We fit out visitor halls for one research institute, which wants a full-size bipedal humanoid robot to greet guests and to test walking and gesture software.
It works behind a counter 1,100 mm high, under an overhead fall line.

1. Four robots a year.
2. Adult build: 1.4 to 1.8 m tall, and at most 35 kg with its battery, so that two people can lift it.
3. It stands unaided on a level floor, turns, bows and takes slow steps, setting each foot down flat in the heading we choose. It can hold its whole weight on either leg for as long as asked, with the knee bent by up to 40 degrees.
4. It holds 0.3 kg in each hand at arm's length. Over the counter, its palm reaches 350 mm ahead of its chest, 50 mm above the top. Its fingers bend one by one.
5. The fall line has two snap hooks of 10 mm bar and up to 100 mm of slack. It must hold the robot in a fall.
6. It carries our Mini-ITX computer: 170 mm square, 12 V, 45 W, with USB and two CAN ports.
7. It runs for 0.8 hours on a charge at an average of 150 W. Staff switch it on and charge it without removing a cover.
8. An emergency stop within reach from behind makes all drives dead while the computer runs on. Restarting takes a deliberate reset. No single electrical fault may keep the drives live.
9. Visitors should see the machinery at work, but head, chest and limbs should look finished.
10. Use is indoors, in dry and clean air.
11. Parts and shop work should stay under 60,000 euros a robot. The maker is a small plate and machine shop, with no budget for moulds or dies and one fitter for assembly.

The designer's answer:

**One leg sets the loads**

I set down 25 kg for the robot, but a tally of its links comes to about 28.6 kg, so I size the drives on the heavier figure. Each leg is about 6.95 kg of that, and everything above the legs 14.7 kg.

With hips 224 mm apart, standing on one leg loads that hip's roll axis with (14.7 × 0.112 + 6.95 × 0.224) × 9.81 = 31 N m. With the knee bent 40 degrees and the hip over the ankle, the knee stands 142 mm ahead of that line. The 253 N above it then ask 36 N m.

The arm's case is 0.3 kg held straight out: (1.95 × 0.20 + 0.6 × 0.56) × 9.81 = 7.1 N m at the shoulder.

**Hips that hold without cooking**

A flat foot in any heading needs six axes a leg: three at the hip, one at the knee and two at the ankle. The hip axes run roll, pitch, yaw and meet in one point.

Bus servos would be cheap, but a large one gives 3 N m continuously, against the 31 needed. I use strain wave actuators instead. The large one, 36 N m rated and 60 peak, drives hip roll and hip pitch; a straight leg raised by 60 degrees asks about 20 N m of the latter. Hip yaw has the medium one, 14 N m rated. I estimate 14 N m in a long step, so this axis has no continuous margin. Its root-mean-square load over the gait must be measured before release; if that exceeds 14 N m, the axis needs a stronger actuator.

Across from each roll and pitch actuator, a stepped steel axle runs in a flanged 8 x 22 x 7 ball bearing. It slides in by hand and is set with retaining compound, so that no press force passes through an actuator.

**A knee that grows stronger as it bends**

A large actuator on the knee axis would have 36 N m for a load of 36. I choose a ball screw in the thigh instead. Two motors turn it through 26:70 gears: 2 × 0.09 N m × 70/26 × 2π / 2.5 mm is 1,218 N, or about 1,035 N after friction.

Two links push on a pin behind the knee to straighten the leg. Their lever is 25.5 mm when the leg is straight and 43.8 mm at 40 degrees, which gives 26 and 45 N m. Even if the 1,440 N peak and the weight add up, each knee bearing carries about 0.85 kN, of 1.37 kN static.

The carriage runs on a hardened guide rod. Pinions are hobbed from 42CrMo4, the wheel is 7075 aluminium, and a printed tray guards them.

**Ankles in a narrow foot**

Even a medium actuator, 60 mm across, is wider than the 56 mm between the foot's side plates. Two ball screw drives therefore stand side by side in the shin and work push rods to the instep. Together they pitch the foot; against each other they roll it. At the worst end of travel, 2 × 550 N × 32 mm gives 35 N m peak in pitch, of which 45 % is continuous. Roll is rated at 8.1 N m, which holds the 274 N above the ankle 29 mm off centre, almost to the edge of the 62 mm tread. A profile rail beside each screw takes the rod's side load, so the nut feels only thrust.

The toes are passive. Two spring dampers press them down with 65 N on 24 mm, or 1.6 N m. Four load cells lie between sole plate and tread. Two posts take the shear, and set screws take over beyond the cells' rated load.

**Bowing and leaning round a full chest**

The computer stands upright on the torso's front plate and the power board hangs on the back plate, so the waist drives must lie below, between or beside them. A large actuator pitches the torso. I estimate 19 N m in a full bow with both arms out, and about 23 with both hands loaded, against 36 rated.

A roll actuator 50 mm long won't fit beside it, since the gimbal block is 108 mm long inside and the pitch actuator takes 72. A linear actuator on each flank leans the torso instead: 2 × 85 N × at least 88 mm is 15 N m continuous; the axis is rated at 14, for an estimated 8 with one loaded arm out to the side and about 11 in a full lean.

Below, a turned column, 48 mm outside and 43 inside, carries the torso to the yaw actuator. The pitch drive's 60 N m peak bends it with 60,000 / 3,865 = 16 MPa. The yaw output's bearing allows 70 N m of tilt. The battery lies behind the column, between two decks.

**Arms, hands and head**

Medium actuators drive shoulder pitch and roll, and a small one turns the arm. Further out, the loads are light enough for bus servos, and the cost aim decides for them. The elbow needs about 2.2 N m of 3, through a crank and link of 1:1. The wrist needs 0.6 × 9.81 × 0.075 = 0.44 N m of 0.81. The neck has two small servos.

Each finger has its own 8 mm linear servo, with 20 N continuous on at least 7.7 mm, or 0.15 N m. The full 0.3 kg at the far end of one near phalanx asks 0.12 N m. Crossed steel links bend the outer joints with the knuckle. A round servo swings the thumb across the palm, and a rib between the thumb's cheeks stops it when it is straight, so that it can't fold backwards.

**Flat plates, and no tools to pay off**

A mould spread over four robots a year costs more than the pieces it makes, and welding would pull thin frames and their bearing seats out of line. The skeleton is therefore laser-cut 6061-T6 plate, screwed edge to face: mostly 3 mm sides, 4 mm yokes and 6 mm cross plates, thick enough for M3 threads in their edges. Spring pins stand beside the screws in the main torque-carrying joints. Seats are reamed in jigs, and many plates serve both sides of the robot.

Carriages and ankle crosses are milled; axles, posts and the column are turned. Helmet, shells, covers and finger pieces are PA12, sintered from powder, which allows curved shells and slotted phalanges without tools. Shells cover head, chest, thighs, shins and arms, and leave the drives in view.

**Power, stop and leads**

The pack gives 14.8 V and 10 Ah. A contactor feeds the drives; the computer has its own live supply. Each contact of the stop button holds one of two relays in series, and either relay opens the contactor's coil. Only the reset button closes it again.

Actuators and servos share five RS-485 branches, and the knees and ankles use CAN. Leads are gripped before they cross the hips and waist, then hang in loops. Spiral wrap leads them over the shoulders and up the nape.

**Building and opening it**

The fitter starts at the pelvis back with its hip actuators. Each leg is built on the bench and goes in from the open front, before webs and front plate close the pelvis. Waist, torso, neck and arms follow, the arms with their covers on. Drives get their plugs on the bench, before they are fitted; the leads are laid and joined to the power board at the end. The board cover, the battery and the shells of waist, thighs, shins, chest and head go on last and come off first. Replacing a hip roll drive means opening the pelvis, which is slow work.

**Check against the brief**

- Volume: met; four a year need no mould or die.
- Height: met, about 1,605 mm as it stands and 1,625 mm with straight legs.
- Mass: to be tested on a scale; the tally is 28.6 kg, of 35 allowed.
- One leg at 40 degrees: to be tested. The knee has 45 N m for 36 and hip roll 36 for 31, but the leg must lean in by about 9 of its 10 degrees.
- Standing unaided, turning, bowing and slow steps: to be tested, with hip yaw the weakest axis.
- Payload: met at the arm joints, 7.1 of 14 N m at the shoulder; grip on smooth objects is to be tested.
- Reach: met. With straight legs the shoulder is 1,278 mm up, 128 above the palm's 1,150, so the palm comes √(560² − 128²) − 116 = 429 mm ahead of the chest, for 350 asked. Fingers: met, each has its own drive.
- Fall line: missed if one hook takes the whole catch, and otherwise to be tested. The eyes are 20 mm inside, so the hooks pass. I estimate a catch at 1,940 N, but that depends on how far the line gives, which the buyer has yet to tell us. All of it on one eye bends the 22 x 12 mm bar with 180 MPa at the eye's hole, and exceeds the eye's 140 kg rating; shared by two and pulling straight up, it doesn't. Before release the eyes must grow to M12, rated for 340 kg straight up and 240 at 45 degrees, against 198 here, on a wider and thicker bar that is still to be sized and must hold their larger rings clear of the shoulder guards.
- Computer: met, on its own hole pattern, with a 12 V 5 A converter, or 60 W for its 45, and with its USB and both CAN ports wired.
- Running time: to be tested; 0.8 h at 150 W takes 120 of 148 Wh. Switch and charging socket: met, through an opening in the battery door.
- Stop: reach, live computer and reset are met. The single-fault need is missed: a welded contactor keeps the drives live, and its mirror contact only blocks the next reset. Before release a second contactor, with its own relay and lead, must go in series with it; room for it has to be found between the decks.
- Looks: met on head, chest and limbs, with painted shells between open frames. Black anodised plates alone would leave the shins looking unfinished, so each has a printed shell on its front plate, held by two screws, at the price of about 49 g on each leg.
- Dry indoor use: met; the joint bearings are shielded.
- Cost: not costed; parts and shop hours must be priced against the 60,000 euros before release. Flat plates, printed shells, shared bolt patterns and bus servos serve it.

No joint has a brake, so without power the robot sags onto its line. Every stop can thus load the eyes, and the robot mustn't run until the larger ones are in. Travel limits, still to be set in the controller, must keep the joints out of a few far corners where a shell would meet another link. The model still lacks the larger eyes and their bar, and the second contactor with its relay and lead.

design.py (build123d, millimetres) builds the pieces and their assembly, and ends with product, the parts list, where each made piece names the folder of its shop programs. Its other words: bodies: what moves as one, the first standing still; joins: how the copies of a body hold; joints: a tree, each at 0 in the pose drawn; stops: copies that meet at the end of a range; loops: pins that close a linkage; couples: gears, screws, belts and cables; springs: their two ends; cables: drawn only; order: each copy with the way it comes from, and how far; show: about six seconds of the product at work; yearly: how many are made in a year; spec: the ratings, loads, sizes and flows of such a product; drives: what moves each axis; tools: tool points with their payload; balances: it walks, flies, swims or balances. Part 1 of 6:

FILE: design.py
"""Adult-size open-frame humanoid: 29 driven body axes, six drives in each hand and two sprung toes.

Every link is drawn upright, about its own joint: x to the robot's left, y to its back, z up.
Limbs are drawn as the left one; the right one is its mirror image and shares its plates.
"""
import functools
import math
from bisect import bisect
from collections import defaultdict, namedtuple
from contextlib import contextmanager
from itertools import accumulate

from build123d import *


def polar(r, angle, about=(0, 0)):
    return about[0] + r * math.cos(math.radians(angle)), about[1] + r * math.sin(math.radians(angle))


def ring_of(d, count=4, first=45, about=(0, 0)):
    """Points evenly spaced on a bolt circle."""
    return [polar(d / 2, first + 360 * k / count, about) for k in range(count)]


def both(*points):
    """Each point and its mirror image."""
    return [(s * x, y) for x, y in points for s in (1, -1)]


def turned(points, angle, about=(0, 0)):
    c, s = polar(1, angle)
    return [(about[0] + x * c - y * s, about[1] + x * s + y * c) for x, y in points]


def heading(a, b):
    return math.degrees(math.atan2(b[1] - a[1], b[0] - a[0]))


def rocker(pivot, arm, anchor, link, way):
    """The heading of an arm on a pivot, whose end a link ties to an anchor."""
    d = math.dist(pivot, anchor)
    return heading(pivot, anchor) + way * math.degrees(math.acos((d * d + arm * arm - link * link) / (2 * d * arm)))


# ---------------------------------------------------------------- skeleton
HIP_X = 112  # hip centres from the middle
THIGH = 445  # hip to knee
SHIN = 390  # knee to ankle
ANKLE_Z = 78  # ankle over the sole
TOE_AT = (-108, -60)  # toe hinge from the ankle (y, z)
WAIST_AT = (25, 240)  # waist gimbal from the hips (y, z)
WAIST_LEAN = (-15, 15)
SHOULDER_X = 186
SHOULDER_AT = (-25, 125)  # shoulder axis from the waist gimbal (y, z)
UPPER_ARM = 260
FOREARM = 225
NECK_Y = -18
NECK_Z = 332  # nodding axis over the waist gimbal

WAIST_POSE = dict(yaw=-4, pitch=1, roll=2)
NECK_YAW = 30
LEG_POSE = {"right": dict(roll=3, pitch=6.5, yaw=-5, knee=21), "left": dict(roll=-5.5, pitch=5, yaw=6)}
ARM_POSE = {"right": dict(pitch=3, roll=7, yaw=-24, elbow=80, turn=-60, wrist=24, fingers=40, swing=70, thumb=35),
            "left": dict(pitch=-5, roll=5, yaw=2, elbow=83, turn=66, wrist=14, fingers=8, swing=85, thumb=25)}

# ---------------------------------------------------------------- plates and screws
T = 3  # side plates
YOKE_T = 4  # yokes and pelvis back
CROSS_T = 6  # cross plates, tapped in their edges
EDGE = CROSS_T / 2
TAP_DEPTH = 9
CLEAR = {2: 2.4, 2.5: 2.9, 3: 3.4, 4: 4.5, 5: 5.5}  # clearance holes
M2, M25, M3, M4, M5 = CLEAR.values()
LEAD_IN, SEAT_LEAD_IN = 0.5, 0.3
TIGHT, SLIP = 0.02, 0.02  # interference of a reamed seat, and play of one that locates
PILOT_HOLE = 2.3  # for a 2.9 tapping screw
SPRING_PIN, SPRING_PIN_L, PIN_DEPTH = 2.5, 12, 10  # beside the screws, wherever a plate joint passes an axis's torque
CLIP_T, CLIP_EYE, CLIP_REACH = 2, 8, 9  # cable clips: foot, bore, and from the screw to the cable
# Every screw in metal that has no lock nut, and each ball nut, is set with medium threadlocker.

# ---------------------------------------------------------------- bus servos: output along z, front face on z = 0, tail toward -y
Servo = namedtuple("Servo", "width length depth nose horn pcd tap holes socket")
LARGE = Servo(40, 65, 36, 14, 28, 22, 2.5, both((16, 10), (16, -40)), -26)
SMALL = Servo(36, 51, 26, 12, 22, 16, 2, both((14, 8), (14, -33)), -23)
HORN_H = 5  # horn and idler faces over the case
HORN_T, HORN_HOLES = 4, 8
PILOT_D, PILOT_H = 8, 2  # spigot on the large horn
SOCKET_X = 5  # two keyed bus sockets in the back
SOCKET_WINDOW = (24, 9)

# ---------------------------------------------------------------- plugs
Plug = namedtuple("Plug", "width height depth proud")
BUS_PLUG, PAIRS_PLUG, MOTOR_PLUG = Plug(8, 5, 6, 4.5), Plug(28, 5, 6, 4.5), Plug(10, 7, 7, 7)
POWER_PLUG, LEG_PLUG = Plug(14, 6, 7, 8), Plug(16, 8, 8, 9)  # XT30 (2+2) and XT60

# ---------------------------------------------------------------- joint actuators: the case's shoulder on z = 0, nose and output along z
# case: diameter, length, nose, bolt circle, thread; output: flange, bolt circle, thread; N m rated and peak, degrees a second
Actuator = namedtuple("Actuator", "d length nose pcd tap flange circle bolt rated peak speed")
LARGE_DRIVE = Actuator(72, 56, 54, 64, 4, 46, 34, 4, 36, 60, 100)  # hip roll (31 N m on one leg), hip pitch (21), waist pitch (19)
MEDIUM_DRIVE = Actuator(60, 50, 44, 53, 3, 42, 34, 4, 14, 28, 100)  # hip yaw (14 in a long step), waist yaw, shoulders (7)
SMALL_DRIVE = Actuator(46, 46, 32, 39, 2.5, 28, 20, 3, 5, 11, 150)  # arm yaw (2.2)
NOSE_H, NOSE_PLAY, OUTPUT_H, OUTPUT_T = 6, 0.2, 14, 7.5
DRIVE_SOCKET_X, DRIVE_SOCKET_Z = 8.5, 8  # the last from the case's back
TABLE_H = OUTPUT_H - CROSS_T  # output face over a cross plate

# ---------------------------------------------------------------- bearing and axle across from each actuator
GAP = OUTPUT_H - T  # from a bearing plate to the plate that turns beside it
BEARING_D = 8
Bearing = namedtuple("Bearing", "od seat width flange lip proud")  # an N7 seat; proud: the inner ring and its 0.4 shim over the plate
F608 = Bearing(22, 21.99, 7, 25, 1.5, 1.9)
AXLE_D, SPIGOT_D, SPIGOT_L, PILOT_PLAY = 11, 7, 2.5, 0.1
JOURNAL_D = BEARING_D - SLIP  # slides into its bearing by hand, and is set with retaining compound
SHAFT_D = BEARING_D - 2 * SLIP  # the same, where it is ground from bright bar
AXLE_BODY, AXLE_JOURNAL = GAP - F608.proud, F608.width + 0.4

# ---------------------------------------------------------------- gimbal block of hips and waist
BLOCK_X, BLOCK_Y, BLOCK_Z = 38, 54, 26  # inside, and half height of its ends
BLOCK_CROWN, BLOCK_SCREWS = 41, (-18, 18)
YOKE_X = BLOCK_X + T + GAP
FRAME_Y = BLOCK_Y + CROSS_T + GAP  # inside of the torso plates and the pelvis front

# ---------------------------------------------------------------- pelvis and hip yoke
PELVIS_X, PELVIS_Z = 135, 80  # top plate: half width, underside
PELVIS_Y = FRAME_Y + T - YOKE_T  # inside of the back plate
PELVIS_SCREWS, PELVIS_PINS = (-125, -80, -20, 20, 80, 125), (-104, 104)
WEB_X, WEB_LOW = 33, (16, -26)  # two webs close the pelvis to a box: inside, and lower corners at front and back
WEB_FRONT_SCREWS, WEB_BACK_SCREWS, WEB_TOP_SCREWS = (26, 66), (-16, 10, 66), (-46, 46)
YOKE_BAY = (52, -11, 8)  # in the back plate's lower edge, for each yoke's inner side as the leg swings back: x, z and radius of its top
PELVIS_GRIP, PELVIS_CLIP = (54, 30), (12, 0)  # for the leads of hip, leg and CAN
YOKE_Y, YOKE_Z = 64, -88  # floor: half depth, underside
YOKE_SCREWS, YOKE_PINS = (-54, 0, 54), (-16, 16)

# ---------------------------------------------------------------- thigh and knee drive
THIGH_X = 38  # inside
THIGH_TOP = YOKE_Z - TABLE_H - CROSS_T
THIGH_TOP_SCREWS, THIGH_TOP_PINS = (-48, -28, -8, 12), (-40, 4)
SHELF_Z, SHELF_SCREWS, SHELF_PINS = -228, (-38, -2, 14), (-28, 6)
SHELF_X, SHELF_Y = 54, (21.5, 59)  # its ledge behind the thigh
GUARD_WALL, GUARD_DEPTH, GUARD_SCREWS = 2, 19, both((9, 52))
STAY_Z, STAY_SCREWS = -376, (-48, -16)
KNEE_SCREW_Y, KNEE_GUIDE_Y = 8, -35
KNEE_LEAD, KNEE_PINION_Z, KNEE_WHEEL_Z = 2.5, 26, 70
MODULE, BACKLASH = 1, 0.08
# guide rod: diameter (e8), its spigot and thread; its bush lies in an H7 seat 2 over the nominal size
Guide = namedtuple("Guide", "d spigot thread seat")
KNEE_GUIDE, GUIDE_SPIGOT_L = Guide(9.96, 7, 5, 12), 3
KNEE_MOTOR_ANGLE = 42
KNEE_MOTORS = both(polar(MODULE * (KNEE_PINION_Z + KNEE_WHEEL_Z) / 2, KNEE_MOTOR_ANGLE, (0, KNEE_SCREW_Y)))
MOTOR_D, MOTOR_PILOT, KNEE_MOTOR_L, MOTOR_SHAFT = 28, 17, 112, 6
MOTOR_SCREWS = ring_of(23, 3, 90)
SUPPORT_D, SUPPORT_FLANGE, SUPPORT_T, SUPPORT_L, SUPPORT_SCREWS = 28, 35, 9, 14, ring_of(35)  # FK8
KNEE_WHEEL_DROP, KNEE_GEAR_W, GEAR_HUB_L = 9, 7, 7  # teeth under the shelf
KNEE_PINION_HUB, KNEE_WHEEL_HUB, KNEE_LIGHTENING = 16, 18, ring_of(42, 6, 0)
KNEE_THREAD = 117
KNEE_NUT = (22, 24, 18)  # diameter, length, nose thread
NOSE_L, NOSE_SEAT = 7, 10
KNEE_CARRIAGE_X, CARRIAGE_LOW, CARRIAGE_TOP = 16, -7, 15
KNEE_CARRIAGE_HOLE = (16, (0, -24))  # lightening
KNEE_LINK, KNEE_PIN_AT = 120, (32, -32)
KNEE_PIN_D, KNEE_PIN_NECK = 13, (10, 36.1)  # the neck: diameter and length of each end
TRUNNION_SEAT = 8  # H7
TRUNNION_SPIGOT, TRUNNION_JOURNAL, TRUNNION_HEAD = (8.04, 10), (10, 7.2), (14, 2)  # diameter and length
THIGH_BOX_AT = (-32, -182)  # motor controller
BOX, BOX_SCREWS = (42, 48, 16), [(0, 18), (0, -18)]
THIGH_CLIPS = [(-4, -174), (-50, -124), (-58, -262)]  # for the leg's lead, the CAN lead and the shin's lead
THIGH_SHELL_SCREWS = [(-64, -150), (-60, -335)]
SHELL_WALL = 2.5
# drop under the hip, half width, rim and crown ahead of the thigh's axis
THIGH_SHELL = [(112, 42, 70, 84), (150, 44, 78, 94), (220, 45, 85, 103), (300, 45, 80, 98), (380, 44, 66, 84), (438, 42, 51, 67)]

# ---------------------------------------------------------------- shin and ankle drive
CHEEK_X = THIGH_X + T + GAP
KNEE_PLATE_Y, KNEE_PLATE_Z, KNEE_PLATE_SCREWS = -55, (-78, -4), (-64, -16)
KNEE_POCKET, KNEE_POCKET_R, KNEE_SKIN = (-41, 41, -65, -10), 6.5, 2  # milled in its back
KNEE_POST_L = 18  # behind the screw in the middle of the knee plate's lower edge
SHIN_Y = 28  # inside
SHIN_TOP, SHIN_SHELF, SHIN_STAY = -76, -166, -291  # undersides
SHIN_TOP_SCREWS, SHIN_TOP_PINS, SHIN_SCREW_X, SHIN_STAY_X = (-22, 0, 22), (-14, 14), 26, 19
SHIN_CLIP = (CLIP_REACH, -314)  # for the load cells' leads
SPINDLE_X, SPINDLE_Y = 34, 8
# A profile rail beside each screw takes the push rod's side load and moments, so that the nut feels only thrust. Both lie back to back on a spine
RAIL_L, RAIL_W, RAIL_H, RAIL_PITCH, RAIL_END, RAIL_SINK = 118, 12, 8, 25, 5, 4.5  # miniature rail, size 12
RUNNER_L, RUNNER_STEEL, RUNNER_W, RUNNER_H, RUNNER_GAP, RUNNER_PITCH, RUNNER_TAP = 45.4, 32.4, 27, 13, 3, 20, 3.5  # its long carriage
RUNNER_Z, UPSTAND_T = 16, 9  # the runner's middle over the rod end, and the wall that takes its upper screws
SPINE_Y, SPINE_SCREWS = (-16, 19), (-12, 1, 14)
SPINDLE_D, SPINDLE_L, ANKLE_LEAD, ANKLE_MOTOR_L = 8, 112, 4, 78
ANKLE_MOTOR_TURN = -45  # their sockets clear the calf plate
ANKLE_NUT = (16, 18, 14)
ANKLE_CARRIAGE_Y, ANKLE_CARRIAGE_Z = 14, (-6, 30)  # the face that takes the rod end; underside, and top of the upstand
LUG_X, LUG_TOP, LUG_SCREWS = 16, 96, (88, 64)  # over the ankle
PUSH_ROD, ROD_END_W, ROD_END_L, ROD_STUD, ROD_BOLT = 150, 16, 26, 10, 6
PUSH_ROD_D, ROD_RELIEF, ROD_SETTING, BALL_D = 7, 3.8, 6, 16  # setting: thread left for the lock nut
SHIN_BOX_AT = (0, -120)
SHIN_RIB_Z, SHIN_RIB_X, SHIN_RIB_W = -105, 31, 11  # behind the row of screws under the knee plate
SHIN_SHELL_SCREWS = [(0, -120), (0, -262)]
# drop under the knee, edges across the limb, height
SHIN_SHELL = [(82, -33, 33, 18), (130, -36, 36, 23), (200, -35, 35, 22), (270, -30, 30, 17), (318, -25, 25, 12)]

# ---------------------------------------------------------------- foot
FOOT_X = 28  # inside
FOOT_LUG_Y, FOOT_LUG_SCREWS, FOOT_LUG_PIN = 20, (-38, -54), -46
CROSS_X, CROSS_Y, CROSS_H = LUG_X - F608.proud, FOOT_LUG_Y - F608.proud, 18
PITCH_PIN_L, ROLL_PIN_L = 45, 22
PAD_T, CELL_T = 3, 3
SOLE_Z = PAD_T + T + CELL_T - ANKLE_Z
SOLE_Y, SOLE_SCREWS = (-96, 62), (-82, -10, 52)
CELL_X, CELL_Y, PAD_Y = 20, (-70, 40), 22
OVERLOAD_X, OVERLOAD_REACH, OVERLOAD_GAP = 23, 18, 0.1  # a set screw beyond each cell, set to meet the tread at the cell's rated load
SOLE_POST_D, SOLE_POST_PLAY, SOLE_POST_HEAD, WASHER_GAP = 8, 0.04, (16, 2), 0.7  # two posts guide the tread under the load cells
INSTEP_AT, DAMPER_AT, TOE_PIN_AT = (-42, 3), (-62, -8), (-10, 22)  # the last from the toe hinge
TOE_L, TOE_W, TOE_LIFT = 60, 15, 45
TOE_CROSS_PINS, TOE_CROSS_D, TOE_CROSS_L = [(-22, -2), (-42, -6)], 3, 52  # from the toe hinge
TOE_HEEL = SOLE_Y[0] - TOE_AT[0]  # sole and pad reach so far behind the hinge, so that the robot's weight holds the toes flat
PLAY = 0.3  # of printed pieces
DAMPER_X, EYE_W, PIN_D = 21, 13.6, 6
DAMPER_PIN_NECK = (PIN_D, FOOT_X - DAMPER_X + EYE_W / 2 + 0.2)
DAMPER_SEAT, SPRING_D, SPRING_WIRE = 10, 13.5, 1.6

# ---------------------------------------------------------------- waist
DECK_Z = PELVIS_Z + CROSS_T + TABLE_H
BOX_H, UPPER_DECK_T = 74, 5
UPPER_DECK_Z = DECK_Z + T + BOX_H
# A hollow column takes the torso's moments from the upper deck straight to the yaw output
CORE_D, CORE_BORE, CORE_FLANGE, CORE_SCREWS = 48, 43, 66, ring_of(57, 6, 0)
WAIST_PLAN = [(66, -100, 10), (112, 36, 14), (76, 92, 14)]  # left half: x, y, corner radius
POSTS = both((69, -52), (96, 36))
WAIST_CHEEK_Y, WAIST_CHEEK_SCREWS = (-56, 42), (-50, -36, 14, 34)
Grommet = namedtuple("Grommet", "bore groove flange lip t")
DECK_GROMMET, BACK_GROMMET = Grommet(14, 20, 25, 21.5, UPPER_DECK_T), Grommet(10, 14, 18, 15.5, T)
DECK_HOLE, DECK_GRIP = (73, -16), (80, 50)  # on each side, for the mains and for the contactor's lead
RADIO_WELL = [(-18, -95), (62, -95), (73, -62), (58, -59), (58, -42), (-18, -42)]  # in the upper deck: the wireless adapter dips into it as the torso bows and leans
FRONT_HOLE, FRONT_CLIP = (-36, -62), (-71, 72)  # in the upper deck and on the torso, for the computer's supply
# A push rod on each flank leans the torso
WAIST_ROD_FOOT, WAIST_ROD_HEAD, WAIST_ROD_Y = (97, -23), (140, 91), -87
WAIST_ROD, WAIST_TUBE, WAIST_EYE = (8, 76), (11, 83), (6.5, 8)  # diameter and end of rod and tube; radius and width of an eye
WAIST_MOTOR, WAIST_GEARS = (17, 20, 46), (7, 19)  # offset, diameter and length; the gear case over the lower eye
WAIST_PIN, EYE_PLAY = (10, 6), 0.4  # body and journal
BATTERY, BATTERY_Y = (150, 48, 62), 50
BATTERY_PLUG, BATTERY_PLUG_AT, POLE_X = (21, 10, 8, 14), (-36, 30), 5.5  # XT90: width, height, depth in its socket, length outside
STRAP_X, STRAP_W, STRAP_T, STRAP_FOOT, STRAP_LIP = 62, 24, 1.5, 16, 16
BOX_SEAM, BOX_FRONT_SCREWS, BOX_REAR_SCREWS = 36, both((30, -90)), both((28, 82))
CONTACTOR_Y = -62
BOX_PANEL, BOX_PANEL_H = (-34, 34, 3, 70), 1  # raised on its front

# ---------------------------------------------------------------- torso
TORSO_X = 122  # inside of the shoulder plates
TORSO_LOW, TORSO_TOP = 62, 170
TORSO_SCREWS = (74, 116, 158)
TOP_DECK_X, TOP_DECK_Z, TOP_DECK_SCREWS = 60, 199, (-50, 50)
EYE_AT, EYE_BAR_X, EYE_BAR_SCREWS = (110, -25), 100, (105, 117)  # tether eyes over the centre of mass, clear of the helmet
EYE_BAR_T, EYE_THREAD, EYE_BAR_BOLTS = 12, 8, (-56, -40, -10, 30)  # the last through the shoulder plate
CHEST_SCREWS = both((48, 194), (96, 70))
ITX, ITX_Z, STANDOFF = 170, 103, 6  # Mini-ITX
ITX_SCREWS = [(x - ITX / 2, ITX_Z - ITX / 2 + z) for x, z in ((10.16, 6.35), (33.02, 163.83), (165.1, 6.35), (165.1, 163.83))]  # Mini-ITX holes C, F, H and J
FAN_AT, FAN_D = (28, 96), 84
WINDOW_X, WINDOW_Z, WINDOW_Y, WINDOW_T = 80, (4, 184), -127, 2
WINDOW_SCREWS = both((73, 172), (73, 36))
WINDOW_SEAMS, SCORE_X, SCORE_W, SCORE_DEPTH = (32, 162), 77, 0.6, 0.3  # scored across it, beside the vents
RADIO, RADIO_AT, RADIO_SCREWS = (26, -56, 12, 12), (42, 17), both((8, 0))  # width, ends and depth; it hangs from the window, clear of the metal frame
# height over the gimbal, half width, rim and front ahead of it
CHEST_SHELL = [(-4, 102, 108, 134), (50, 110, 96, 138), (110, 122, 82, 141), (150, 129, 76, 141), (174, 127, 76, 140), (229, 118, 76, 136)]
NECKLINE_D, NECKLINE_Z = 160, 215  # about the neck, in the shell's top: the chin passes through it in a full nod
BOARD, BOARD_R, BOARD_Z, BOARD_T, BOARD_BAY = (166, 100), 3, 114, 1.6, (21, -30)  # power board, and the bay over the roll axis
# Its sockets lie flat at the edges: plug, place along the edge, and the edge's turn from the lower one, seen from behind.
LIMB_OUTLETS = {"hip": (POWER_PLUG, 72, 0), "roll": (POWER_PLUG, 55, 0), "leg": (LEG_PLUG, 36, 0), "arm": (POWER_PLUG, 28, 90), "shoulder": (POWER_PLUG, 11, 90)}
OUTLETS = {f"{side} {name}": (kind, s * along, s * turn) for side, s in (("left", -1), ("right", 1)) for name, (kind, along, turn) in LIMB_OUTLETS.items()}
OUTLETS |= {"waist": (POWER_PLUG, -DRIVE_SOCKET_X, 0), "neck": (POWER_PLUG, -58, 180)}
SOCKETS = OUTLETS | {"pairs": (PAIRS_PLUG, 47, 180), "stop": (BUS_PLUG, -38, 180), "contactor": (MOTOR_PLUG, 12, -90)}
SOCKET_WALL = 1
SOCKET_PINS = {POWER_PLUG: (1.9, 12, (-5, 0)), LEG_PLUG: (2.7, 15.4, (-3.6, 3.6)), MOTOR_PLUG: (3, 4.6, (0,))}  # the large holes: diameter, from the edge, and along it
TERMINAL_PIN, TERMINAL_PITCH = 1.85, 4.44
TERMINALS, TERMINAL_W, TERMINAL_H, LUG_T, LUG_L, LUG_D = [(68, -4), (68, -18)], 11, 8, 1.2, 18, 7.5  # M5, for the mains' plus and minus
RESET_AT, RESET_D = (0, -4), 10
BOARD_SCREWS = both((77, 44), (77, -29), (54, 19.5), (27, -24))
LID_WALL, LID_ROOM, LID_SCREWS = 1.5, 20, BOARD_SCREWS[:4]  # the board's cover
GRIP_D, GRIP_PITCH, GRIP_H = 6, 12, 9  # twin cord grips
TORSO_GRIP, LEG_CLIP, MAINS_GRIP = (63.5, 22), (29, 26), (112, 53)  # for the leads of hip and leg, and for the mains and the contactor's lead
NAPE_CLIP, SHOULDER_CLIP, SHOULDER_HOLE = (97, 172), (66, 182), (108, 125)  # for the leads of arm and shoulder
STOP_AT, STOP_HOLE, POD, POD_WALL, POD_SCREWS = (0, 186), 22.3, (58, 38, 24), 2, both((24.5, 10), (24.5, -10))
CONVERTERS = both((52, 104))  # inside the back plate
IMU_AT = (0, 14)

# ---------------------------------------------------------------- neck and head
SWIVEL = SMALL.length - SMALL.nose + 3 + CROSS_T  # from a turning horn to the crossed axis
SWIVEL_SCREW_X = 14
NECK_POST_L, NECK_POSTS = 52, both((23, -8), (23, 8))
STEM_FOOT = TOP_DECK_Z + HORN_H - NECK_Z  # the yaw servo's horn, from the nodding axis
NECK_HUB, STEM_PIN_Z = (12, 15), 10  # diameter and height, and its cross pin
NECK_BAR_D, NECK_PIVOT, HEAD_LUG_X, NOD = 12, 4, SMALL.depth / 2, (-30, 30)
NOD_SERVO_AT, NOD_CRANK, NAPE_Z = (26, 10), 36, -60  # the servo in the skull (y, z) pushes on an arm of the stem, through a link at the nape
SKULL_X, SKULL_Z, SKULL_Y = 46, 32, (-36, 58)
JAW_X, JAW_SCREWS = 35, (-72, -44)
JAW_PLAN = [(JAW_X + T, -20, 0), (JAW_X + T, -81, 8), (17, -100, 14)]
JAW_SIDE = [(-39, 39, 2), (-76, 39, 2), (-77, -8, 20), (-90, -31, 2), (-68, -32, 3), (-80, -46, 6), (-104, -46, 1), (-104, -68, 1), (-72, -76, 30), (-44, -72, 16), (-30, -44, 14), (-46, -10, 20)]
JAW_CHEEK = (-54, -52, 34, 5)  # the round swelling at the jaw's angle: y, z, diameter, height
HEAD_LUG_SCREWS = (-14, 7)
SKULL_SCREWS, TEMPLE_SCREWS = (-28, 6, 46), (-64, -57)
CAMERA_Y, SPEAKER_AT = -62, (8, 40)  # the loudspeaker stands beside the nodding crank's slot
LENS_Z, LENS_HOLE = 38, 14  # over the skull deck
# height over the nodding axis, face, back, half width
HELMET = [(-72, -108, 20, 42), (-50, -111, 40, 50), (-10, -104, 66, 60), (30, -99, 86, 67), (70, -97, 94, 69), (140, -95, 92, 67)]
HELMET_DOME, MASK_SEAM, SEAM_W = 56, [(-81.5, 30), (-85.5, 73)], 0.8  # the seam runs from each temple's notch to the visor
HELMET_RIM = [(110, 72, 1), (55, 65, 40), (-8, 79, 40), (-52, 21, 20), (-76, 24, 14), (-82, 43, 1.2), (-89, 22, 20), (-84, -10, 45), (-102, -47, 20), (-97, -90, 1)]
VISOR = [(10, 106, 4), (38, 72, 3), (12, 54, 12), (5, -2, 3)]

# ---------------------------------------------------------------- arm
DISC_D, DISC_T, DISC_SLOT = 104, 5, (27, 41, 50)  # each slot: radii, and half its angle
DISC_X = TORSO_X + OUTPUT_H + DISC_T - SHOULDER_X  # outer face, from the shoulder centre
DISC_SCREWS, DISC_PINS, LUG_FOOT = (-16, 16), (-7, 7), (21, 7)  # the foot: half its length, and its height
RING_STEPS, RING_WALL, RING_LIFT, RING_ARC = [(57, 12.5), (62, 9), (67, 5.5)], 2, 2.5, (-85, 185)  # the guard round the disc: radius and height of each step
RING_BORE, RING_SCREWS, RING_SEAT = DISC_D + 3, [polar(60, 41), polar(60, -56)], 5
ARM_BLOCK_Y, ARM_FLOOR_Z, ARM_FLOOR_X, ARM_FLOOR_SCREWS, ARM_FLOOR_PINS = 27, -40, 20, (-15, 15), (-7, 7)
SHOULDER_Y = ARM_BLOCK_Y + T + GAP
ARM_X = LARGE.depth / 2
ARM_TOP, ARM_TOP_Y, ARM_NOTCH, ARM_TOP_SCREWS = ARM_FLOOR_Z - TABLE_H - CROSS_T, 31, 17, (-24, 24)
ARM_TIES, ARM_CLIP = [(27, -122), (27, -196)], (24, -168)
ELBOW_LINK, ELBOW_CRANK, ELBOW_LEAD, ELBOW_PIVOT = 65, 30, 25, 6  # servo and forearm are tied as a parallelogram; lead: of both cranks over the forearm
ELBOW_LINK_AT, ELBOW_BEND = polar(ELBOW_CRANK, -90 - ELBOW_LEAD), 120
WRIST_SLEEVE, SLEEVE_ROOM = [(14, 21.2, 19.8, 5), (50, 24, 23, 14)], (19.4, 18.1)  # over the wrist: height, half widths, corner radius
FOREARM_X, FOREARM_Y = ARM_X + HORN_H, (-17, 43)
BULKHEAD_Z = SWIVEL + HORN_H + SMALL.depth - FOREARM
BULKHEAD_SCREWS = (-13, 25)
FOREARM_TIE = (28, -56)
FOREARM_LID_Z, FOREARM_LID_SCREWS = (-128, -48), (-120, -58)
HAND_BOX, HAND_BOX_Z = (30, 48, 15), -88
COVER_LIFT, COVER_SEAT = 2, 7  # a cover's rim and its screw heads over the plate
# The upper arm's shell wraps its outer rear corner, and rises round the arm block, about which it turns: drop, half width, height; then its scalloped edge
ARM_COVER_TURN, ARM_COVER = 45, [(28, 47, 48), (55, 48, 55), (95, 48, 64), (160, 46, 66), (220, 42, 58)]
ARM_COVER_EDGE = [(75, -30, 0), (36, -30, 6), (12, -44, 3), (30, -54, 5), (32, -82, 12), (12, -100, 4), (37, -110, 7), (28, -166, 8), (45, -176, 6), (40, -218, 8), (75, -218, 0)]
# drop, edges across the limb, height
FOREARM_COVER = [(8, 8, 19, 6), (50, 4, 38, 11), (110, 7, 44, 13), (160, 12, 47, 12), (200, 19, 45, 10), (236, 24, 35, 6)]

# ---------------------------------------------------------------- hand: back toward +x, thumb toward -y
Ray = namedtuple("Ray", "y z fan near")  # a finger's knuckle from the wrist, its spread, and the length of its near phalanx
LONG_NEAR, SHORT_NEAR, MIDDLE_L, TIP_L = 42, 32, 26, 22
FINGERS = {"index": Ray(-30, -95, -7, LONG_NEAR), "middle": Ray(-10, -100, -2, LONG_NEAR), "ring": Ray(10, -97, 3, LONG_NEAR), "little": Ray(29, -93, 8, SHORT_NEAR)}
FINGER_X, FINGER_BEND = -1, 75
# The cheeks of near phalanx and tip straddle those of metacarpal and middle phalanx; the coupling links run between these.
FINGER_W, INNER_W, LINK_T = 13, 8, 1.5
FINGER_PIN, PIN_PLAY = 2.5, 0.1
PRESS = 0.1  # of a knurled pin in drilled nylon
HUB_R, LOBE_R, LINK_EYE, LINK_W = 4.2, 3.2, 2.9, 3.2
FINGER_PAD = (-6.2, -3.1)  # the bridge on the palm side of each phalanx
LINK_ARM, ANCHOR_ANGLE, DRIVEN_ANGLE = 6.5, 155, 50  # a link crosses each phalanx, from the palm side of one joint to the back of the next
LINK_ANCHOR, LINK_DRIVEN = polar(LINK_ARM, ANCHOR_ANGLE), polar(LINK_ARM, DRIVEN_ANGLE)
KNUCKLE_CRANK, RAM_PIVOT = polar(10, 38), (9, 64)  # both eyes of a finger's linear servo, from the knuckle
RAM_D, RAM_BODY, RAM_ROD, RAM_EYE_W = 8, (7, 48), (3, 30), 3.4
METACARPAL_SCREWS = (15, 42)
PALM_X = -11  # back of the palm plate
WRIST_LUG_SCREWS = (-14, -24)
THUMB_X, THUMB_Y, THUMB_MOTOR_Y = -8, -46, 52  # the thumb swings, and its motor turns, about axes along the hand's edges
THUMB_SWING, THUMB_CRANK, THUMB_LEAD = (15, 105), 15, 30  # lead: of both cranks over the thumb
THUMB_EARS, THUMB_EAR_R, THUMB_PIN = ((-46, -40), (-74.5, -67)), 5, 3
THUMB_KNUCKLE = (-28, -50)  # from the swing axis and the wrist
BLADE_L, BLADE_X = 74, (-10, 15)
THUMB_MOTOR = [(22, 34), (16, 12), (10, 4)]  # diameter and length of can, gear head and nose
THUMB_MOTOR_Z, THUMB_LINK_Z = -70, -75  # its nose, and the link across the palm
THUMB_MOTOR_SCREWS, THUMB_BEARING_SCREWS = [(36.5, -34), (36.5, -48)], [(-35, -51), (-35, -62)]
SPLINE_D, SPLINE_H, SERVO_ARM_T = 4.8, 3, 3.5


# ================================================================ the list of pieces
ALU, BLACK, BRIGHT = "aluminium 6061-T6", "black anodised", "aluminium"
PIECES = {}


def listed(entry, t=None):
    def enter(make):
        make = functools.cache(make)
        make.title, make.t = make.__name__[5:].replace("_", " ").capitalize(), t
        PIECES[make.title] = entry if "bought" in entry else {"folder": make.__name__[5:], **entry}
        return make
    return enter


def made(material, finish, **more):
    return listed({"material": material, "finish": finish, **more})


def plate(t, material=ALU, finish=BLACK):
    return listed({"material": material, "finish": finish}, t)


def bought(name, material=None, finish=None, grams=None, **more):
    return listed({k: v for k, v in dict(bought=name, material=material, finish=finish, grams=grams, **more).items() if v is not None})


def threads(d, points, top, bottom, pitch=None, male=False):
    pitch = pitch or {2: 0.4, 2.5: 0.45, 3: 0.5, 4: 0.7, 5: 0.8, 6: 1, 8: 1.25}[d]
    return [{"male": male, "d": d, "pitch": pitch, "from": [x, y, top], "to": [x, y, bottom]} for x, y in points]


# ================================================================ sketches and features that many pieces share
ON_AXIS = [(0, 0)]
UP = (Align.CENTER, Align.CENTER, Align.MIN)
DOWN = (Align.CENTER, Align.CENTER, Align.MAX)


def outline(*corners, on=Plane.XY):
    """A face through corners (x, y, radius), each one rounded."""
    edges, ends = [], []
    for before, (x, y, r), after in zip(corners[-1:] + corners[:-1], corners, corners[1:] + corners[:1]):
        at = Vector(x, y)
        a, b = ((Vector(*p[:2]) - at).normalized() for p in (before, after))
        half = math.radians(a.get_angle(b)) / 2
        ends.append((at + a * (r / math.tan(half)), at + b * (r / math.tan(half))))
        if r:
            edges.append(Edge.make_three_point_arc(ends[-1][0], at + (a + b).normalized() * (r / math.sin(half) - r), ends[-1][1]))
    edges += [Edge.make_line(p[1], q[0]) for p, q in zip(ends, ends[1:] + ends[:1]) if (p[1] - q[0]).length > 1e-6]
    face = Face(Wire(edges))
    return on * (face if face.normal_at().Z > 0 else -face)


def symmetric(*half, on=Plane.XY):
    """An outline from its half on +x."""
    return outline(*half, *((-x, y, r) for x, y, r in reversed(half) if x), on=on)


def slab(x0, x1, y0, y1, r=1, on=Plane.XY):
    return outline((x0, y0, r), (x1, y0, r), (x1, y1, r), (x0, y1, r), on=on)


def hull(*circles, on=Plane.XY):
    """The face that a belt round circles (x, y, radius) encloses; they go counter-clockwise."""
    after = circles[1:] + circles[:1]
    normals = [heading(a, b) - math.degrees(math.acos((a[2] - b[2]) / math.dist(a[:2], b[:2]))) for a, b in zip(circles, after)]
    edges = [Edge.make_line(polar(a[2], n, a), polar(b[2], n, b)) for a, b, n in zip(circles, after, normals)]
    edges += [Edge.make_three_point_arc(*(polar(c[2], m + (n - m) % 360 * f, c) for f in (0, 0.5, 1))) for c, m, n in zip(circles, normals[-1:] + normals, normals)]
    face = Face(Wire(edges))
    return on * (face if face.normal_at().Z > 0 else -face)


def half_section(*points):
    """The half section of a round piece, from (diameter, z)."""
    return outline(*((d / 2, z, 0) for d, z in points), on=Plane.XZ)


def through(*faces):
    for face in faces:
        extrude(face, 200, both=True, mode=Mode.SUBTRACT)


def holes(d, points):
    with Locations(*points):
        Hole(d / 2)


def blind(d, depth, points, z, way=-1):
    with Locations(*[(x, y, z) for x, y in points]):
        Cylinder(d / 2, depth, align=UP if way > 0 else DOWN, mode=Mode.SUBTRACT)


def bore(d, depth, at, way):
    with Locations(Plane(at, z_dir=way)):
        Cylinder(d / 2, depth, align=UP, mode=Mode.SUBTRACT)


def boss(d, height, at=(0, 0, 0), way=(0, 0, 1)):
    with Locations(Plane(at, z_dir=way)):
        Cylinder(d / 2, height, align=UP)


def block(x0, x1, y0, y1, z0, z1, mode=Mode.ADD):
    with Locations(((x0 + x1) / 2, (y0 + y1) / 2, (z0 + z1) / 2)):
        Box(abs(x1 - x0), abs(y1 - y0), abs(z1 - z0), mode=mode)


def side_taps(x, ys, sides=(1, -1)):
    """M3 holes in the left and right edges of a cross plate."""
    for s in sides:
        for y in ys:
            bore(3, TAP_DEPTH, (s * x, y, EDGE), (-s, 0, 0))


def end_taps(y, xs, sides=(1, -1)):
    """M3 holes in its other two edges."""
    for s in sides:
        for x in xs:
            bore(3, TAP_DEPTH, (x, s * y, EDGE), (0, -s, 0))


def side_pins(x, ys):
    """Holes for spring pins, beside the side taps."""
    for s in (1, -1):
        for y in ys:
            bore(SPRING_PIN, PIN_DEPTH, (s * x, y, EDGE), (-s, 0, 0))


def end_pins(y, xs, sides=(1, -1)):
    for s in sides:
        for x in xs:
            bore(SPRING_PIN, PIN_DEPTH, (x, s * y, EDGE), (0, -s, 0))


def lead_in(d, at, way, c=LEAD_IN):
    """A 90 degree countersink at the mouth of a bore."""
    with Locations(Plane(at, z_dir=way)):
        Cone(d / 2 + c, d / 2 - c, 2 * c, align=UP, mode=Mode.SUBTRACT)


def bearing_seats(points, t):
    """Reamed, with a lead-in on both faces: a plate serves either side of the robot."""
    holes(F608.seat, points)
    for x, y in points:
        for z, way in ((0, 1), (t, -1)):
            lead_in(F608.seat, (x, y, z), (0, 0, way), SEAT_LEAD_IN)


def servo_holes(servo, at=(0, 0), turn=0, window=False):
    holes(servo.horn + 1, [at])
    holes(M25, turned(servo.holes, turn, at))
    if window:
        w, h = SOCKET_WINDOW
        through(Pos(*at) * Rot(Z=turn) * slab(-w / 2, w / 2, servo.socket - h / 2, servo.socket + h / 2, 2))


def case_screws(a, at=(0, 0)):
    return ring_of(a.pcd, 8, 22.5, at)


def output_screws(a):
    return ring_of(a.circle, 6, 0)


def output_dowels(a):
    return ring_of(a.circle, 1, 90)


def case_holes(a, at=(0, 0)):
    """For an actuator's nose and the screws of its case."""
    holes(a.nose + NOSE_PLAY, [at])
    holes(CLEAR[a.tap], case_screws(a, at))


def axle_holes(a=None):
    """For the spigot of an axle or of an actuator's output, and for that output's screws and dowel."""
    holes(SPIGOT_D + PILOT_PLAY, ON_AXIS)
    if a:
        holes(CLEAR[a.bolt], output_screws(a))
        holes(a.bolt + PILOT_PLAY, output_dowels(a))


def teeth(count):
    """Involute spur gear, 20 degrees, with a tooth on +x."""
    pitch = MODULE * count / 2
    base, root, tip = pitch * math.cos(math.radians(20)), pitch - 1.25 * MODULE, pitch + MODULE
    involute = lambda r: math.tan(a := math.acos(min(base / r, 1))) - a
    half = lambda r: math.degrees((math.pi * MODULE / 2 - BACKLASH) / (2 * pitch) + involute(pitch) - involute(r))
    edges = []
    for k in range(count):
        mid, step = 360 * k / count, 360 / count
        rise, fall = ([polar(r, mid + s * half(r)) for r in (root, pitch, tip)] for s in (-1, 1))
        edges += [Edge.make_three_point_arc(*rise), Edge.make_line(rise[2], fall[2]), Edge.make_three_point_arc(*fall[::-1]), Edge.make_line(fall[0], polar(root, mid + step - half(root)))]
    return Face(Wire(edges))


def tube(bore_d, d, z0, z1):
    return half_section((bore_d, z0), (d, z0), (d, z1), (bore_d, z1))


def rod(d, length, c=LEAD_IN):
    return half_section((0, 0), (d - 2 * c, 0), (d, c), (d, length - c), (d - 2 * c, length), (0, length))


def necked_rod(d, length, neck, c):
    small, reach = neck
    return half_section((0, 0), (small - 2 * c, 0), (small, c), (small, reach), (d, reach), (d, length - reach), (small, length - reach), (small, length - c), (small - 2 * c, length), (0, length))


def tap_ends(d, length):
    depth = 3 * d
    blind(d, depth, ON_AXIS, 0, 1)
    blind(d, depth, ON_AXIS, length)


def flat_link(length, t=LINK_T, w=LINK_W, eye=LINK_EYE, hole=FINGER_PIN + PIN_PLAY):
    """A bar with an eye at each end; it runs toward -y."""
    ends = [(0, 0), (0, -length)]
    with BuildPart() as p:
        block(-w / 2, w / 2, -length, 0, 0, t)
        for at in ends:
            boss(2 * eye, t, (*at, 0))
        holes(hole, ends)
    return p.part


def guide_rod(guide, length):
    """Between two plates, with a spigot in a reamed hole of each."""
    length += 2 * GUIDE_SPIGOT_L
    with BuildPart() as p:
        revolve(necked_rod(guide.d, length, (guide.spigot - SLIP, GUIDE_SPIGOT_L), SEAT_LEAD_IN), Axis.Z)
        tap_ends(guide.thread, length)
    return p.part


# ================================================================ lofted shells
def section(x, y0, y1, z0, z1, n, mid, slope, side):
    """The outline across X at x: y0 to y1 wide at height mid, z0 to z1 high. n: 2 an ellipse, 3 full, 6 nearly square; (above, below) if they differ. Both halves lean in from mid by slope, the draft."""
    y, half, edges = (y0 + y1) / 2, (y1 - y0) / 2, []
    for high, power in zip((z1 - mid, z0 - mid), n if isinstance(n, tuple) else (n, n)):
        if abs(high) < 1e-6:
            edges.append(Edge.make_line((x, y1, mid), (x, y0, mid)))
            continue
        lean = min(slope * abs(high), 0.6 * half)
        turns = [k * math.pi / 400 for k in range(401)]
        rise = [abs(math.sin(t)) ** (2 / power) if 0 < k < 400 else 0 for k, t in enumerate(turns)]
        fine = [Vector(x, y + (half - lean * r) * math.copysign(abs(math.cos(t)) ** (2 / power), math.cos(t)), mid + high * r) for t, r in zip(turns, rise)]
        run = [0, *accumulate((b - a).length for a, b in zip(fine, fine[1:]))]
        spots = [(bisect(run, s := run[-1] * k / 12) - 1, s) for k in range(1, 12)]
        points = [fine[0], *(fine[i] + (fine[i + 1] - fine[i]) * ((s - run[i]) / (run[i + 1] - run[i])) for i, s in spots), fine[-1]]
        ways = [Vector(0, -lean, way * high).normalized() * (run[-1] / 12) for way in (1, -1)]
        edges.append(Edge.make_spline(points, ways, parameters=list(range(13)), scale=False))
    return Wire([edges[side < 0], Edge.make_line((x, y0, mid), (x, y1, mid))] if side else edges)


def rounded(s, depth, how):
    """Rows that close the end s over depth: a "dome", a barrel about "y" or "z" (which narrows at its tip, for draft), or "flat" with an edge of that radius."""
    x, y0, y1, z0, z1, n, mid = s
    y, out = (y0 + y1) / 2, []
    for f in (0.12, 0.2, 0.3, 0.4, 0.5, 0.6, 0.7, 0.8, 0.87, 0.93, 0.97, 0.99, 1):
        fy, fz = {"dome": (f, f), "y": (1, f), "z": (f, 1 - (1 - f) ** 4 * 1.3), "flat": (1, 1)}[how]
        edge = abs(depth) * (1 - f) * (how == "flat")
        out.append((x + depth * (1 - math.sqrt(1 - f * f)), y + (y0 - y) * fy + edge, y + (y1 - y) * fy - edge, mid + (z0 - mid) * fz + edge, mid + (z1 - mid) * fz - edge, n, mid))
    return out


def even(rows):
    """Rows at even steps, on curves that pass through the given ones and never overshoot them: a loft through uneven sections bulges."""
    flat = [(*r[:5], *(r[5] if isinstance(r[5], tuple) else (r[5], r[5])), r[6]) for r in rows]
    steps = [math.hypot(b[0] - a[0], max(abs(v - u) for u, v in zip(a[1:5], b[1:5]))) for a, b in zip(flat, flat[1:])]
    rates = [[(v - u) / h for u, v in zip(a, b)] for a, b, h in zip(flat, flat[1:], steps)]
    slopes = [rates[0], *([2 * p * q / (p + q) if p * q > 0 else 0 for p, q in zip(a, b)] for a, b in zip(rates, rates[1:])), rates[-1]]
    out, count = [], min(max(round(sum(steps) / 9), 20), 40)
    for i in range(count):
        s, k = i * sum(steps) / (count - 1), 0
        while k < len(steps) - 1 and s > steps[k]:
            s, k = s - steps[k], k + 1
        t, h = s / steps[k], steps[k]
        r = [(1 + 2 * t) * (1 - t) ** 2 * a + t * (1 - t) ** 2 * h * p + t * t * (3 - 2 * t) * b + t * t * (t - 1) * h * q for a, b, p, q in zip(flat[k], flat[k + 1], slopes[k], slopes[k + 1])]
        out.append((*r[:5], (r[5], r[6]), r[7]))
    return out


def laid(rows, wall, start, end, past):
    rows = [(*r[:5], r[5] if len(r) > 5 else 2.5, r[6] if len(r) > 6 else (r[3] + r[4]) / 2) for r in rows]
    if wall:
        slope = lambda k, i: (rows[min(k + 1, len(rows) - 1)][i] - rows[max(k - 1, 0)][i]) / (rows[min(k + 1, len(rows) - 1)][0] - rows[max(k - 1, 0)][0])
        rows = [(r[0], *(r[i] + wall * math.hypot(1, slope(k, i)) * (1 if i % 2 else -1) for i in range(1, 5)), *r[5:]) for k, r in enumerate(rows)]
    for way, how in ((1, start), (-1, end)):
        first, rest = (rows[0], rows[1:]) if way > 0 else (rows[-1], rows[-2::-1])
        first = (first[0] + way * (wall if how else -past * bool(wall)), *first[1:])
        rows = ((rounded(first, way * max(how[0] - wall, 1), how[1]) if how else [first]) + rest)[::way]
    return even(rows)


def body(rows, wall=0.0, start=None, end=None, side=0, past=1.0, draft=1.5, at=Plane.XY):
    """A smooth solid along X through rows (x, y0, y1, z0, z1, n, mid); n and mid may be left off; mid = z0 (a flat bottom) is for solid bodies with square or dome ends only.
    start, end: (depth, "dome", "y", "z" or "flat") closes that end inside the first or last x, round or with an edge radius, and the next row lies further in than depth; None cuts it square and leaves it open.
    With wall: the room inside, which runs past an open end. side: 1 or -1 gives only what lies above or below mid; a room then reaches 1 past it, so that a half shell is the one less the other. at: where X, Y and Z lie."""
    rows = [(*r[:6], r[6] - side * bool(wall)) for r in laid(rows, wall, start, end, past)]
    near = [(rows[max(k - 1, 0)], rows[min(k + 1, len(rows) - 1)]) for k in range(len(rows))]
    steep = [min(math.hypot(1, max(abs(b[1] - a[1]), abs(b[2] - a[2])) / (b[0] - a[0])), 4) for a, b in near]
    return Solid.make_loft([at * section(*r, math.tan(math.radians(draft)) * s, side) for r, s in zip(rows, steep)])


# ================================================================ bought parts
# head diameter and height, key
BUTTON = {2.5: (4.7, 1.4, 1.5), 3: (5.7, 1.65, 2), 4: (7.6, 2.2, 2.5), 5: (9.5, 2.75, 3)}  # ISO 7380

CAP = {2: (3.8, 2, 1.5), 3: (5.5, 3, 2.5), 6: (10, 6, 5)}  # ISO 4762
PAN = {2.2: (4.2, 1.8, 1.3), 2.9: (5.5, 2.4, 1.8)}  # tapping screws


@functools.cache
def screw(d, length, heads=None):
    """The function of one size of screw."""
    kind = heads or ("TAPPING" if d in PAN else "ISO7380" if d in BUTTON else "ISO4762")
    head, height, key = {"ISO7380": BUTTON, "ISO4762": CAP, "TAPPING": PAN}[kind][d]

    def make_screw():
        with BuildPart() as p:
            crown = [(head, 0.15 * height), (0.8 * head, 0.65 * height), (0.5 * head, height)] if kind == "ISO7380" else [(head, 0.85 * height), (0.88 * head, height)]
            tip = [(0.2 * d, -length), (d, 0.8 * d - length)] if kind == "TAPPING" else [(0.76 * d, -length), (d, 0.12 * d - length)]
            revolve(half_section((0, -length), *tip, (d, 0), (head, 0), *crown, (0, height)), Axis.Z)
            with BuildSketch(Plane.XY.offset(height)):
                RegularPolygon(key / 2, 6, major_radius=False)
            extrude(amount=-0.6 * height, mode=Mode.SUBTRACT)
        return p.part

    make = functools.cache(make_screw)
    make.title = f"Tapping screw {d}x{length}" if kind == "TAPPING" else f"{'Button' if kind == 'ISO7380' else 'Cap'} screw M{d}x{length}"
    PIECES[make.title] = {"bought": f"{kind} {'' if kind == 'TAPPING' else 'M'}{d}x{length}", "finish": "blackened steel" if d == ROD_BOLT else "stainless steel"}
    return make


def plug_section(kind, grow=0):
    """Two rounded corners are the key."""
    w, h = kind.width / 2 + grow, kind.height / 2 + grow
    return symmetric((w, -h, 0.3), (w, h, 2))


def mouth(at, way, across=(1, 0, 0), kind=BUS_PLUG):
    return Plane(at, x_dir=across, z_dir=way), kind


def cut_sockets(mouths):
    for plane, kind in mouths:
        extrude(plane * plug_section(kind), -kind.depth, mode=Mode.SUBTRACT)


def servo_mouths(s):
    return [mouth((x, s.socket, -s.depth), (0, 0, -1)) for x in (-SOCKET_X, SOCKET_X)]


def actuator_mouths(a):
    """In the side of the case; the small one has them in its back."""
    at, way = ((0, -a.length), (0, 0, -1)) if a is SMALL_DRIVE else ((-a.d / 2 - 2, DRIVE_SOCKET_Z - a.length), (0, -1, 0))
    return [mouth((x, *at), way, kind=POWER_PLUG) for x in (-DRIVE_SOCKET_X, DRIVE_SOCKET_X)]


def end_mouths(size, way, *sockets):
    """In one end of an electronic unit, each as (x, kind)."""
    return [mouth((x, way * size[1] / 2, size[2] - 6), (0, way, 0), kind=kind) for x, kind in sockets]


def motor_mouths(length):
    return [mouth((0, MOTOR_D / 2 - 0.5, length - 7), (0, 1, 0), kind=MOTOR_PLUG)]


def plug_body(kind):
    with BuildPart() as p:
        extrude(plug_section(kind, 0.02), kind.proud)
        extrude(plug_section(kind, 0.02), -kind.depth)
    return p.part


@bought("keyed, latching cable plug with the contacts of the unit that it enters", "PA6", "black plastic", 0.8)
def make_plug():
    return plug_body(BUS_PLUG)


@bought("keyed, latching cable plug, 13 contacts at 2 mm", "PA6", "white plastic", 1)
def make_pairs_plug():
    return plug_body(PAIRS_PLUG)


@bought("keyed, latching cable plug, 2 x 3 contacts at 3 mm, 8.5 A", "PA6", "black plastic", 1.2)
def make_motor_plug():
    return plug_body(MOTOR_PLUG)


@bought("XT30 (2+2) plug, two contacts of 15 A (30 A peak) and a signal pair", "PA6", "black plastic", 1.6)
def make_power_plug():
    return plug_body(POWER_PLUG)


@bought("XT60 plug, two contacts of 30 A (60 A peak)", "PA6", "yellow plastic", 3.5)
def make_leg_plug():
    return plug_body(LEG_PLUG)


PLUGS = {BUS_PLUG: make_plug, PAIRS_PLUG: make_pairs_plug, MOTOR_PLUG: make_motor_plug, POWER_PLUG: make_power_plug, LEG_PLUG: make_leg_plug}


def actuator_case(a):
    lid = 2 * DRIVE_SOCKET_Z - a.length
    with BuildPart() as p:
        revolve(half_section((0, -a.length), (a.d - 3, -a.length), (a.d, 1.5 - a.length), (a.d, lid), (a.d - 1, lid), (a.d - 1, lid + 1), (a.d, lid + 1), (a.d, 0),
                             (a.nose, 0), (a.nose, NOSE_H - LEAD_IN), (a.nose - 2 * LEAD_IN, NOSE_H), (0, NOSE_H)), Axis.Z)
        if a is not SMALL_DRIVE:
            block(-2 * DRIVE_SOCKET_X - 1, 2 * DRIVE_SOCKET_X + 1, -a.d / 2 - 2, 0, 2 - a.length, lid - 2)
        blind(a.nose / 2 + 0.1, 2 * NOSE_H, ON_AXIS, NOSE_H)
        blind(a.tap, TAP_DEPTH, case_screws(a), 0)
        cut_sockets(actuator_mouths(a))
    return p.part


def actuator_output(a):
    """A flange with a spigot, and a dowel that clocks it."""
    low, top, c = OUTPUT_H - OUTPUT_T, OUTPUT_H + SPIGOT_L, SEAT_LEAD_IN
    with BuildPart() as p:
        revolve(half_section((0, 0.5 - NOSE_H), (a.nose / 2, 0.5 - NOSE_H), (a.nose / 2, low), (a.flange, low), (a.flange, OUTPUT_H), (SPIGOT_D, OUTPUT_H), (SPIGOT_D, top - c), (SPIGOT_D - 2 * c, top), (0, top)), Axis.Z)
        for x, y in output_dowels(a):
            add(Pos(x, y, OUTPUT_H - 1) * dowel(a.bolt, SPIGOT_L + 1))
        holes(a.bolt, output_screws(a))
    return p.part


def actuator_name(a, amps, tilting):
    return (f"joint actuator {a.d} x {a.length + OUTPUT_H}: brushless motor 15 V {amps} A with driver for 12 to 18 V, RS-485, strain wave gear 100:1, crossed-roller output bearing "
            f"for {tilting} N m of tilt, absolute encoder on the output, {a.rated} N m continuous, {a.peak} N m peak, two XT30 (2+2) sockets")


def case_of(a, name, grams):
    return bought(name, "aluminium", BLACK, grams, threads=threads(a.tap, case_screws(a), 0, -TAP_DEPTH))


def output_of(a, name, grams):
    return bought(name, "steel", "blackened steel", grams, threads=threads(a.bolt, output_screws(a), OUTPUT_H, OUTPUT_H - OUTPUT_T))


LARGE_ACTUATOR, MEDIUM_ACTUATOR, SMALL_ACTUATOR = actuator_name(LARGE_DRIVE, 10, 120), actuator_name(MEDIUM_DRIVE, 5, 70), actuator_name(SMALL_DRIVE, 3, 25)


@case_of(LARGE_DRIVE, LARGE_ACTUATOR, 570)
def make_large_actuator_case():
    return actuator_case(LARGE_DRIVE)


@output_of(LARGE_DRIVE, LARGE_ACTUATOR, 130)
def make_large_actuator_output():
    return actuator_output(LARGE_DRIVE)


@case_of(MEDIUM_DRIVE, MEDIUM_ACTUATOR, 305)
def make_medium_actuator_case():
    return actuator_case(MEDIUM_DRIVE)


@output_of(MEDIUM_DRIVE, MEDIUM_ACTUATOR, 95)
def make_medium_actuator_output():
    return actuator_output(MEDIUM_DRIVE)


@case_of(SMALL_DRIVE, SMALL_ACTUATOR, 185)
def make_small_actuator_case():
    return actuator_case(SMALL_DRIVE)


@output_of(SMALL_DRIVE, SMALL_ACTUATOR, 45)
def make_small_actuator_output():
    return actuator_output(SMALL_DRIVE)


ACTUATORS = {LARGE_DRIVE: (make_large_actuator_case, make_large_actuator_output), MEDIUM_DRIVE: (make_medium_actuator_case, make_medium_actuator_output),
             SMALL_DRIVE: (make_small_actuator_case, make_small_actuator_output)}


def servo_case(s):
    with BuildPart() as p:
        extrude(slab(-s.width / 2, s.width / 2, s.nose - s.length, s.nose, 3), -s.depth)
        for z in (-0.25 * s.depth, -0.75 * s.depth):  # seams of lid and floor
            seam = slab(-s.width, s.width, -s.length, s.length) - slab(0.4 - s.width / 2, s.width / 2 - 0.4, s.nose - s.length + 0.4, s.nose - 0.4, 3)
            extrude(Pos(Z=z) * seam, 0.5, mode=Mode.SUBTRACT)
        holes(10.1, ON_AXIS)
        blind(2.5, 6, s.holes, 0)
        blind(2.5, 6, s.holes, -s.depth, 1)
        cut_sockets(servo_mouths(s))
    return p.part


def servo_output(s):
    with BuildPart() as p:
        boss(s.horn, HORN_T, (0, 0, HORN_H - HORN_T))
        boss(10, s.depth + 2, (0, 0, HORN_H - HORN_T), (0, 0, -1))
        boss(s.horn, HORN_T, (0, 0, -s.depth - HORN_H))  # idler
        if s.horn == LARGE.horn:
            boss(PILOT_D, PILOT_H, (0, 0, HORN_H))
        holes(s.tap, ring_of(s.pcd, HORN_HOLES))
    return p.part


def case_threads(s):
    return threads(2.5, s.holes, 0, -6) + threads(2.5, s.holes, -s.depth, 6 - s.depth)


def horn_threads(s):
    points = ring_of(s.pcd, HORN_HOLES)
    return threads(s.tap, points, HORN_H, HORN_H - HORN_T) + threads(s.tap, points, -s.depth - HORN_H, HORN_T - s.depth - HORN_H)


LARGE_SERVO = "bus servo 40 x 65 x 46 with idler, RS-485, 14.8 V (12 to 18 V) 6 A, 225:1, 10.4 N m stall, 3 N m continuous, 12-bit absolute encoder"
SMALL_SERVO = "bus servo 36 x 51 x 36 with idler, RS-485, 14.8 V (12 to 18 V) 1.5 A, 195:1, 2.7 N m stall, 0.85 N m continuous, 12-bit absolute encoder"


@bought(LARGE_SERVO, "PA6-GF30", "black plastic", 143, threads=case_threads(LARGE))
def make_large_servo_case():
    return servo_case(LARGE)


@bought(LARGE_SERVO, "aluminium", BRIGHT, 18, threads=horn_threads(LARGE))
def make_large_servo_output():
    return servo_output(LARGE)


@bought(SMALL_SERVO, "PA6-GF30", "black plastic", 60, threads=case_threads(SMALL))
def make_small_servo_case():
    return servo_case(SMALL)


@bought(SMALL_SERVO, "aluminium", BRIGHT, 12, threads=horn_threads(SMALL))
def make_small_servo_output():
    return servo_output(SMALL)


FINGER_SERVO = "micro linear bus servo 8 x 57 between eyes, stroke 14, lead screw, position sensor, 6 V 0.6 A, 50 N peak, 20 N continuous, 20 mm/s"


def ram_eye(r, w, bore_d, reach):
    """A flat eye about x, on a neck toward +z."""
    extrude(symmetric((r, -r, r - 0.1), (r, reach, 0), on=Plane.YZ), w / 2, both=True)
    bore(bore_d, w, (-w / 2, 0, 0), (1, 0, 0))


@bought(FINGER_SERVO, "stainless steel", "stainless steel", 11)
def make_finger_servo():
    low, top = RAM_BODY
    with BuildPart() as p:
        revolve(half_section((0, low), (RAM_D - 1, low), (RAM_D, low + 0.5), (RAM_D, top - 16), (RAM_D - 2, top - 14), (RAM_D - 2, top), (0, top)), Axis.Z)
        ram_eye(LINK_EYE, RAM_EYE_W, FINGER_PIN + 0.05, low)
        blind(RAM_ROD[0] + 0.05, 22, ON_AXIS, top)
    return p.part


@bought(FINGER_SERVO, "stainless steel", "chrome", 2)
def make_finger_servo_rod():
    d, length = RAM_ROD
    with BuildPart() as p:
        ram_eye(LINK_EYE, RAM_EYE_W, FINGER_PIN + 0.05, 4)
        boss(d, length - 4, (0, 0, 4))
    return p.part


THUMB_SERVO = "round bus servo 22 x 50 with a mounting lug, planetary gears 250:1, position sensor, 6 V 1.2 A, 0.9 N m peak, 0.3 N m continuous"
THUMB_MOTOR_TAPS = [(y - THUMB_MOTOR_Y, z - THUMB_MOTOR_Z) for y, z in THUMB_MOTOR_SCREWS]
THUMB_LUG_X = THUMB_X - PALM_X


@bought(THUMB_SERVO, "aluminium", "#d2452c paint", 44, threads=[{"male": False, "d": 3, "pitch": 0.5, "from": [-THUMB_LUG_X, y, z], "to": [THUMB_LUG_X, y, z]} for y, z in THUMB_MOTOR_TAPS])
def make_thumb_servo_case():
    (can, can_l), (gear, gear_l), (nose, nose_l) = THUMB_MOTOR
    low, top = nose_l + gear_l, nose_l + gear_l + can_l
    (y, high), (_, deep) = THUMB_MOTOR_TAPS
    with BuildPart() as p:
        revolve(half_section((0, 0), (nose, 0), (nose, nose_l), (gear - 1, nose_l), (gear, nose_l + 0.5), (gear, low), (can - 2, low), (can, low + 1), (can, top - 1), (can - 2, top), (0, top)), Axis.Z)
        extrude(slab(y - 4, 0, deep - 4, high + 4, 3, Plane.YZ), THUMB_LUG_X, both=True)
        for y, z in THUMB_MOTOR_TAPS:
            bore(3, 2 * THUMB_LUG_X, (-THUMB_LUG_X, y, z), (1, 0, 0))
        blind(SPLINE_D + 0.1, 6, ON_AXIS, 0, 1)
    return p.part
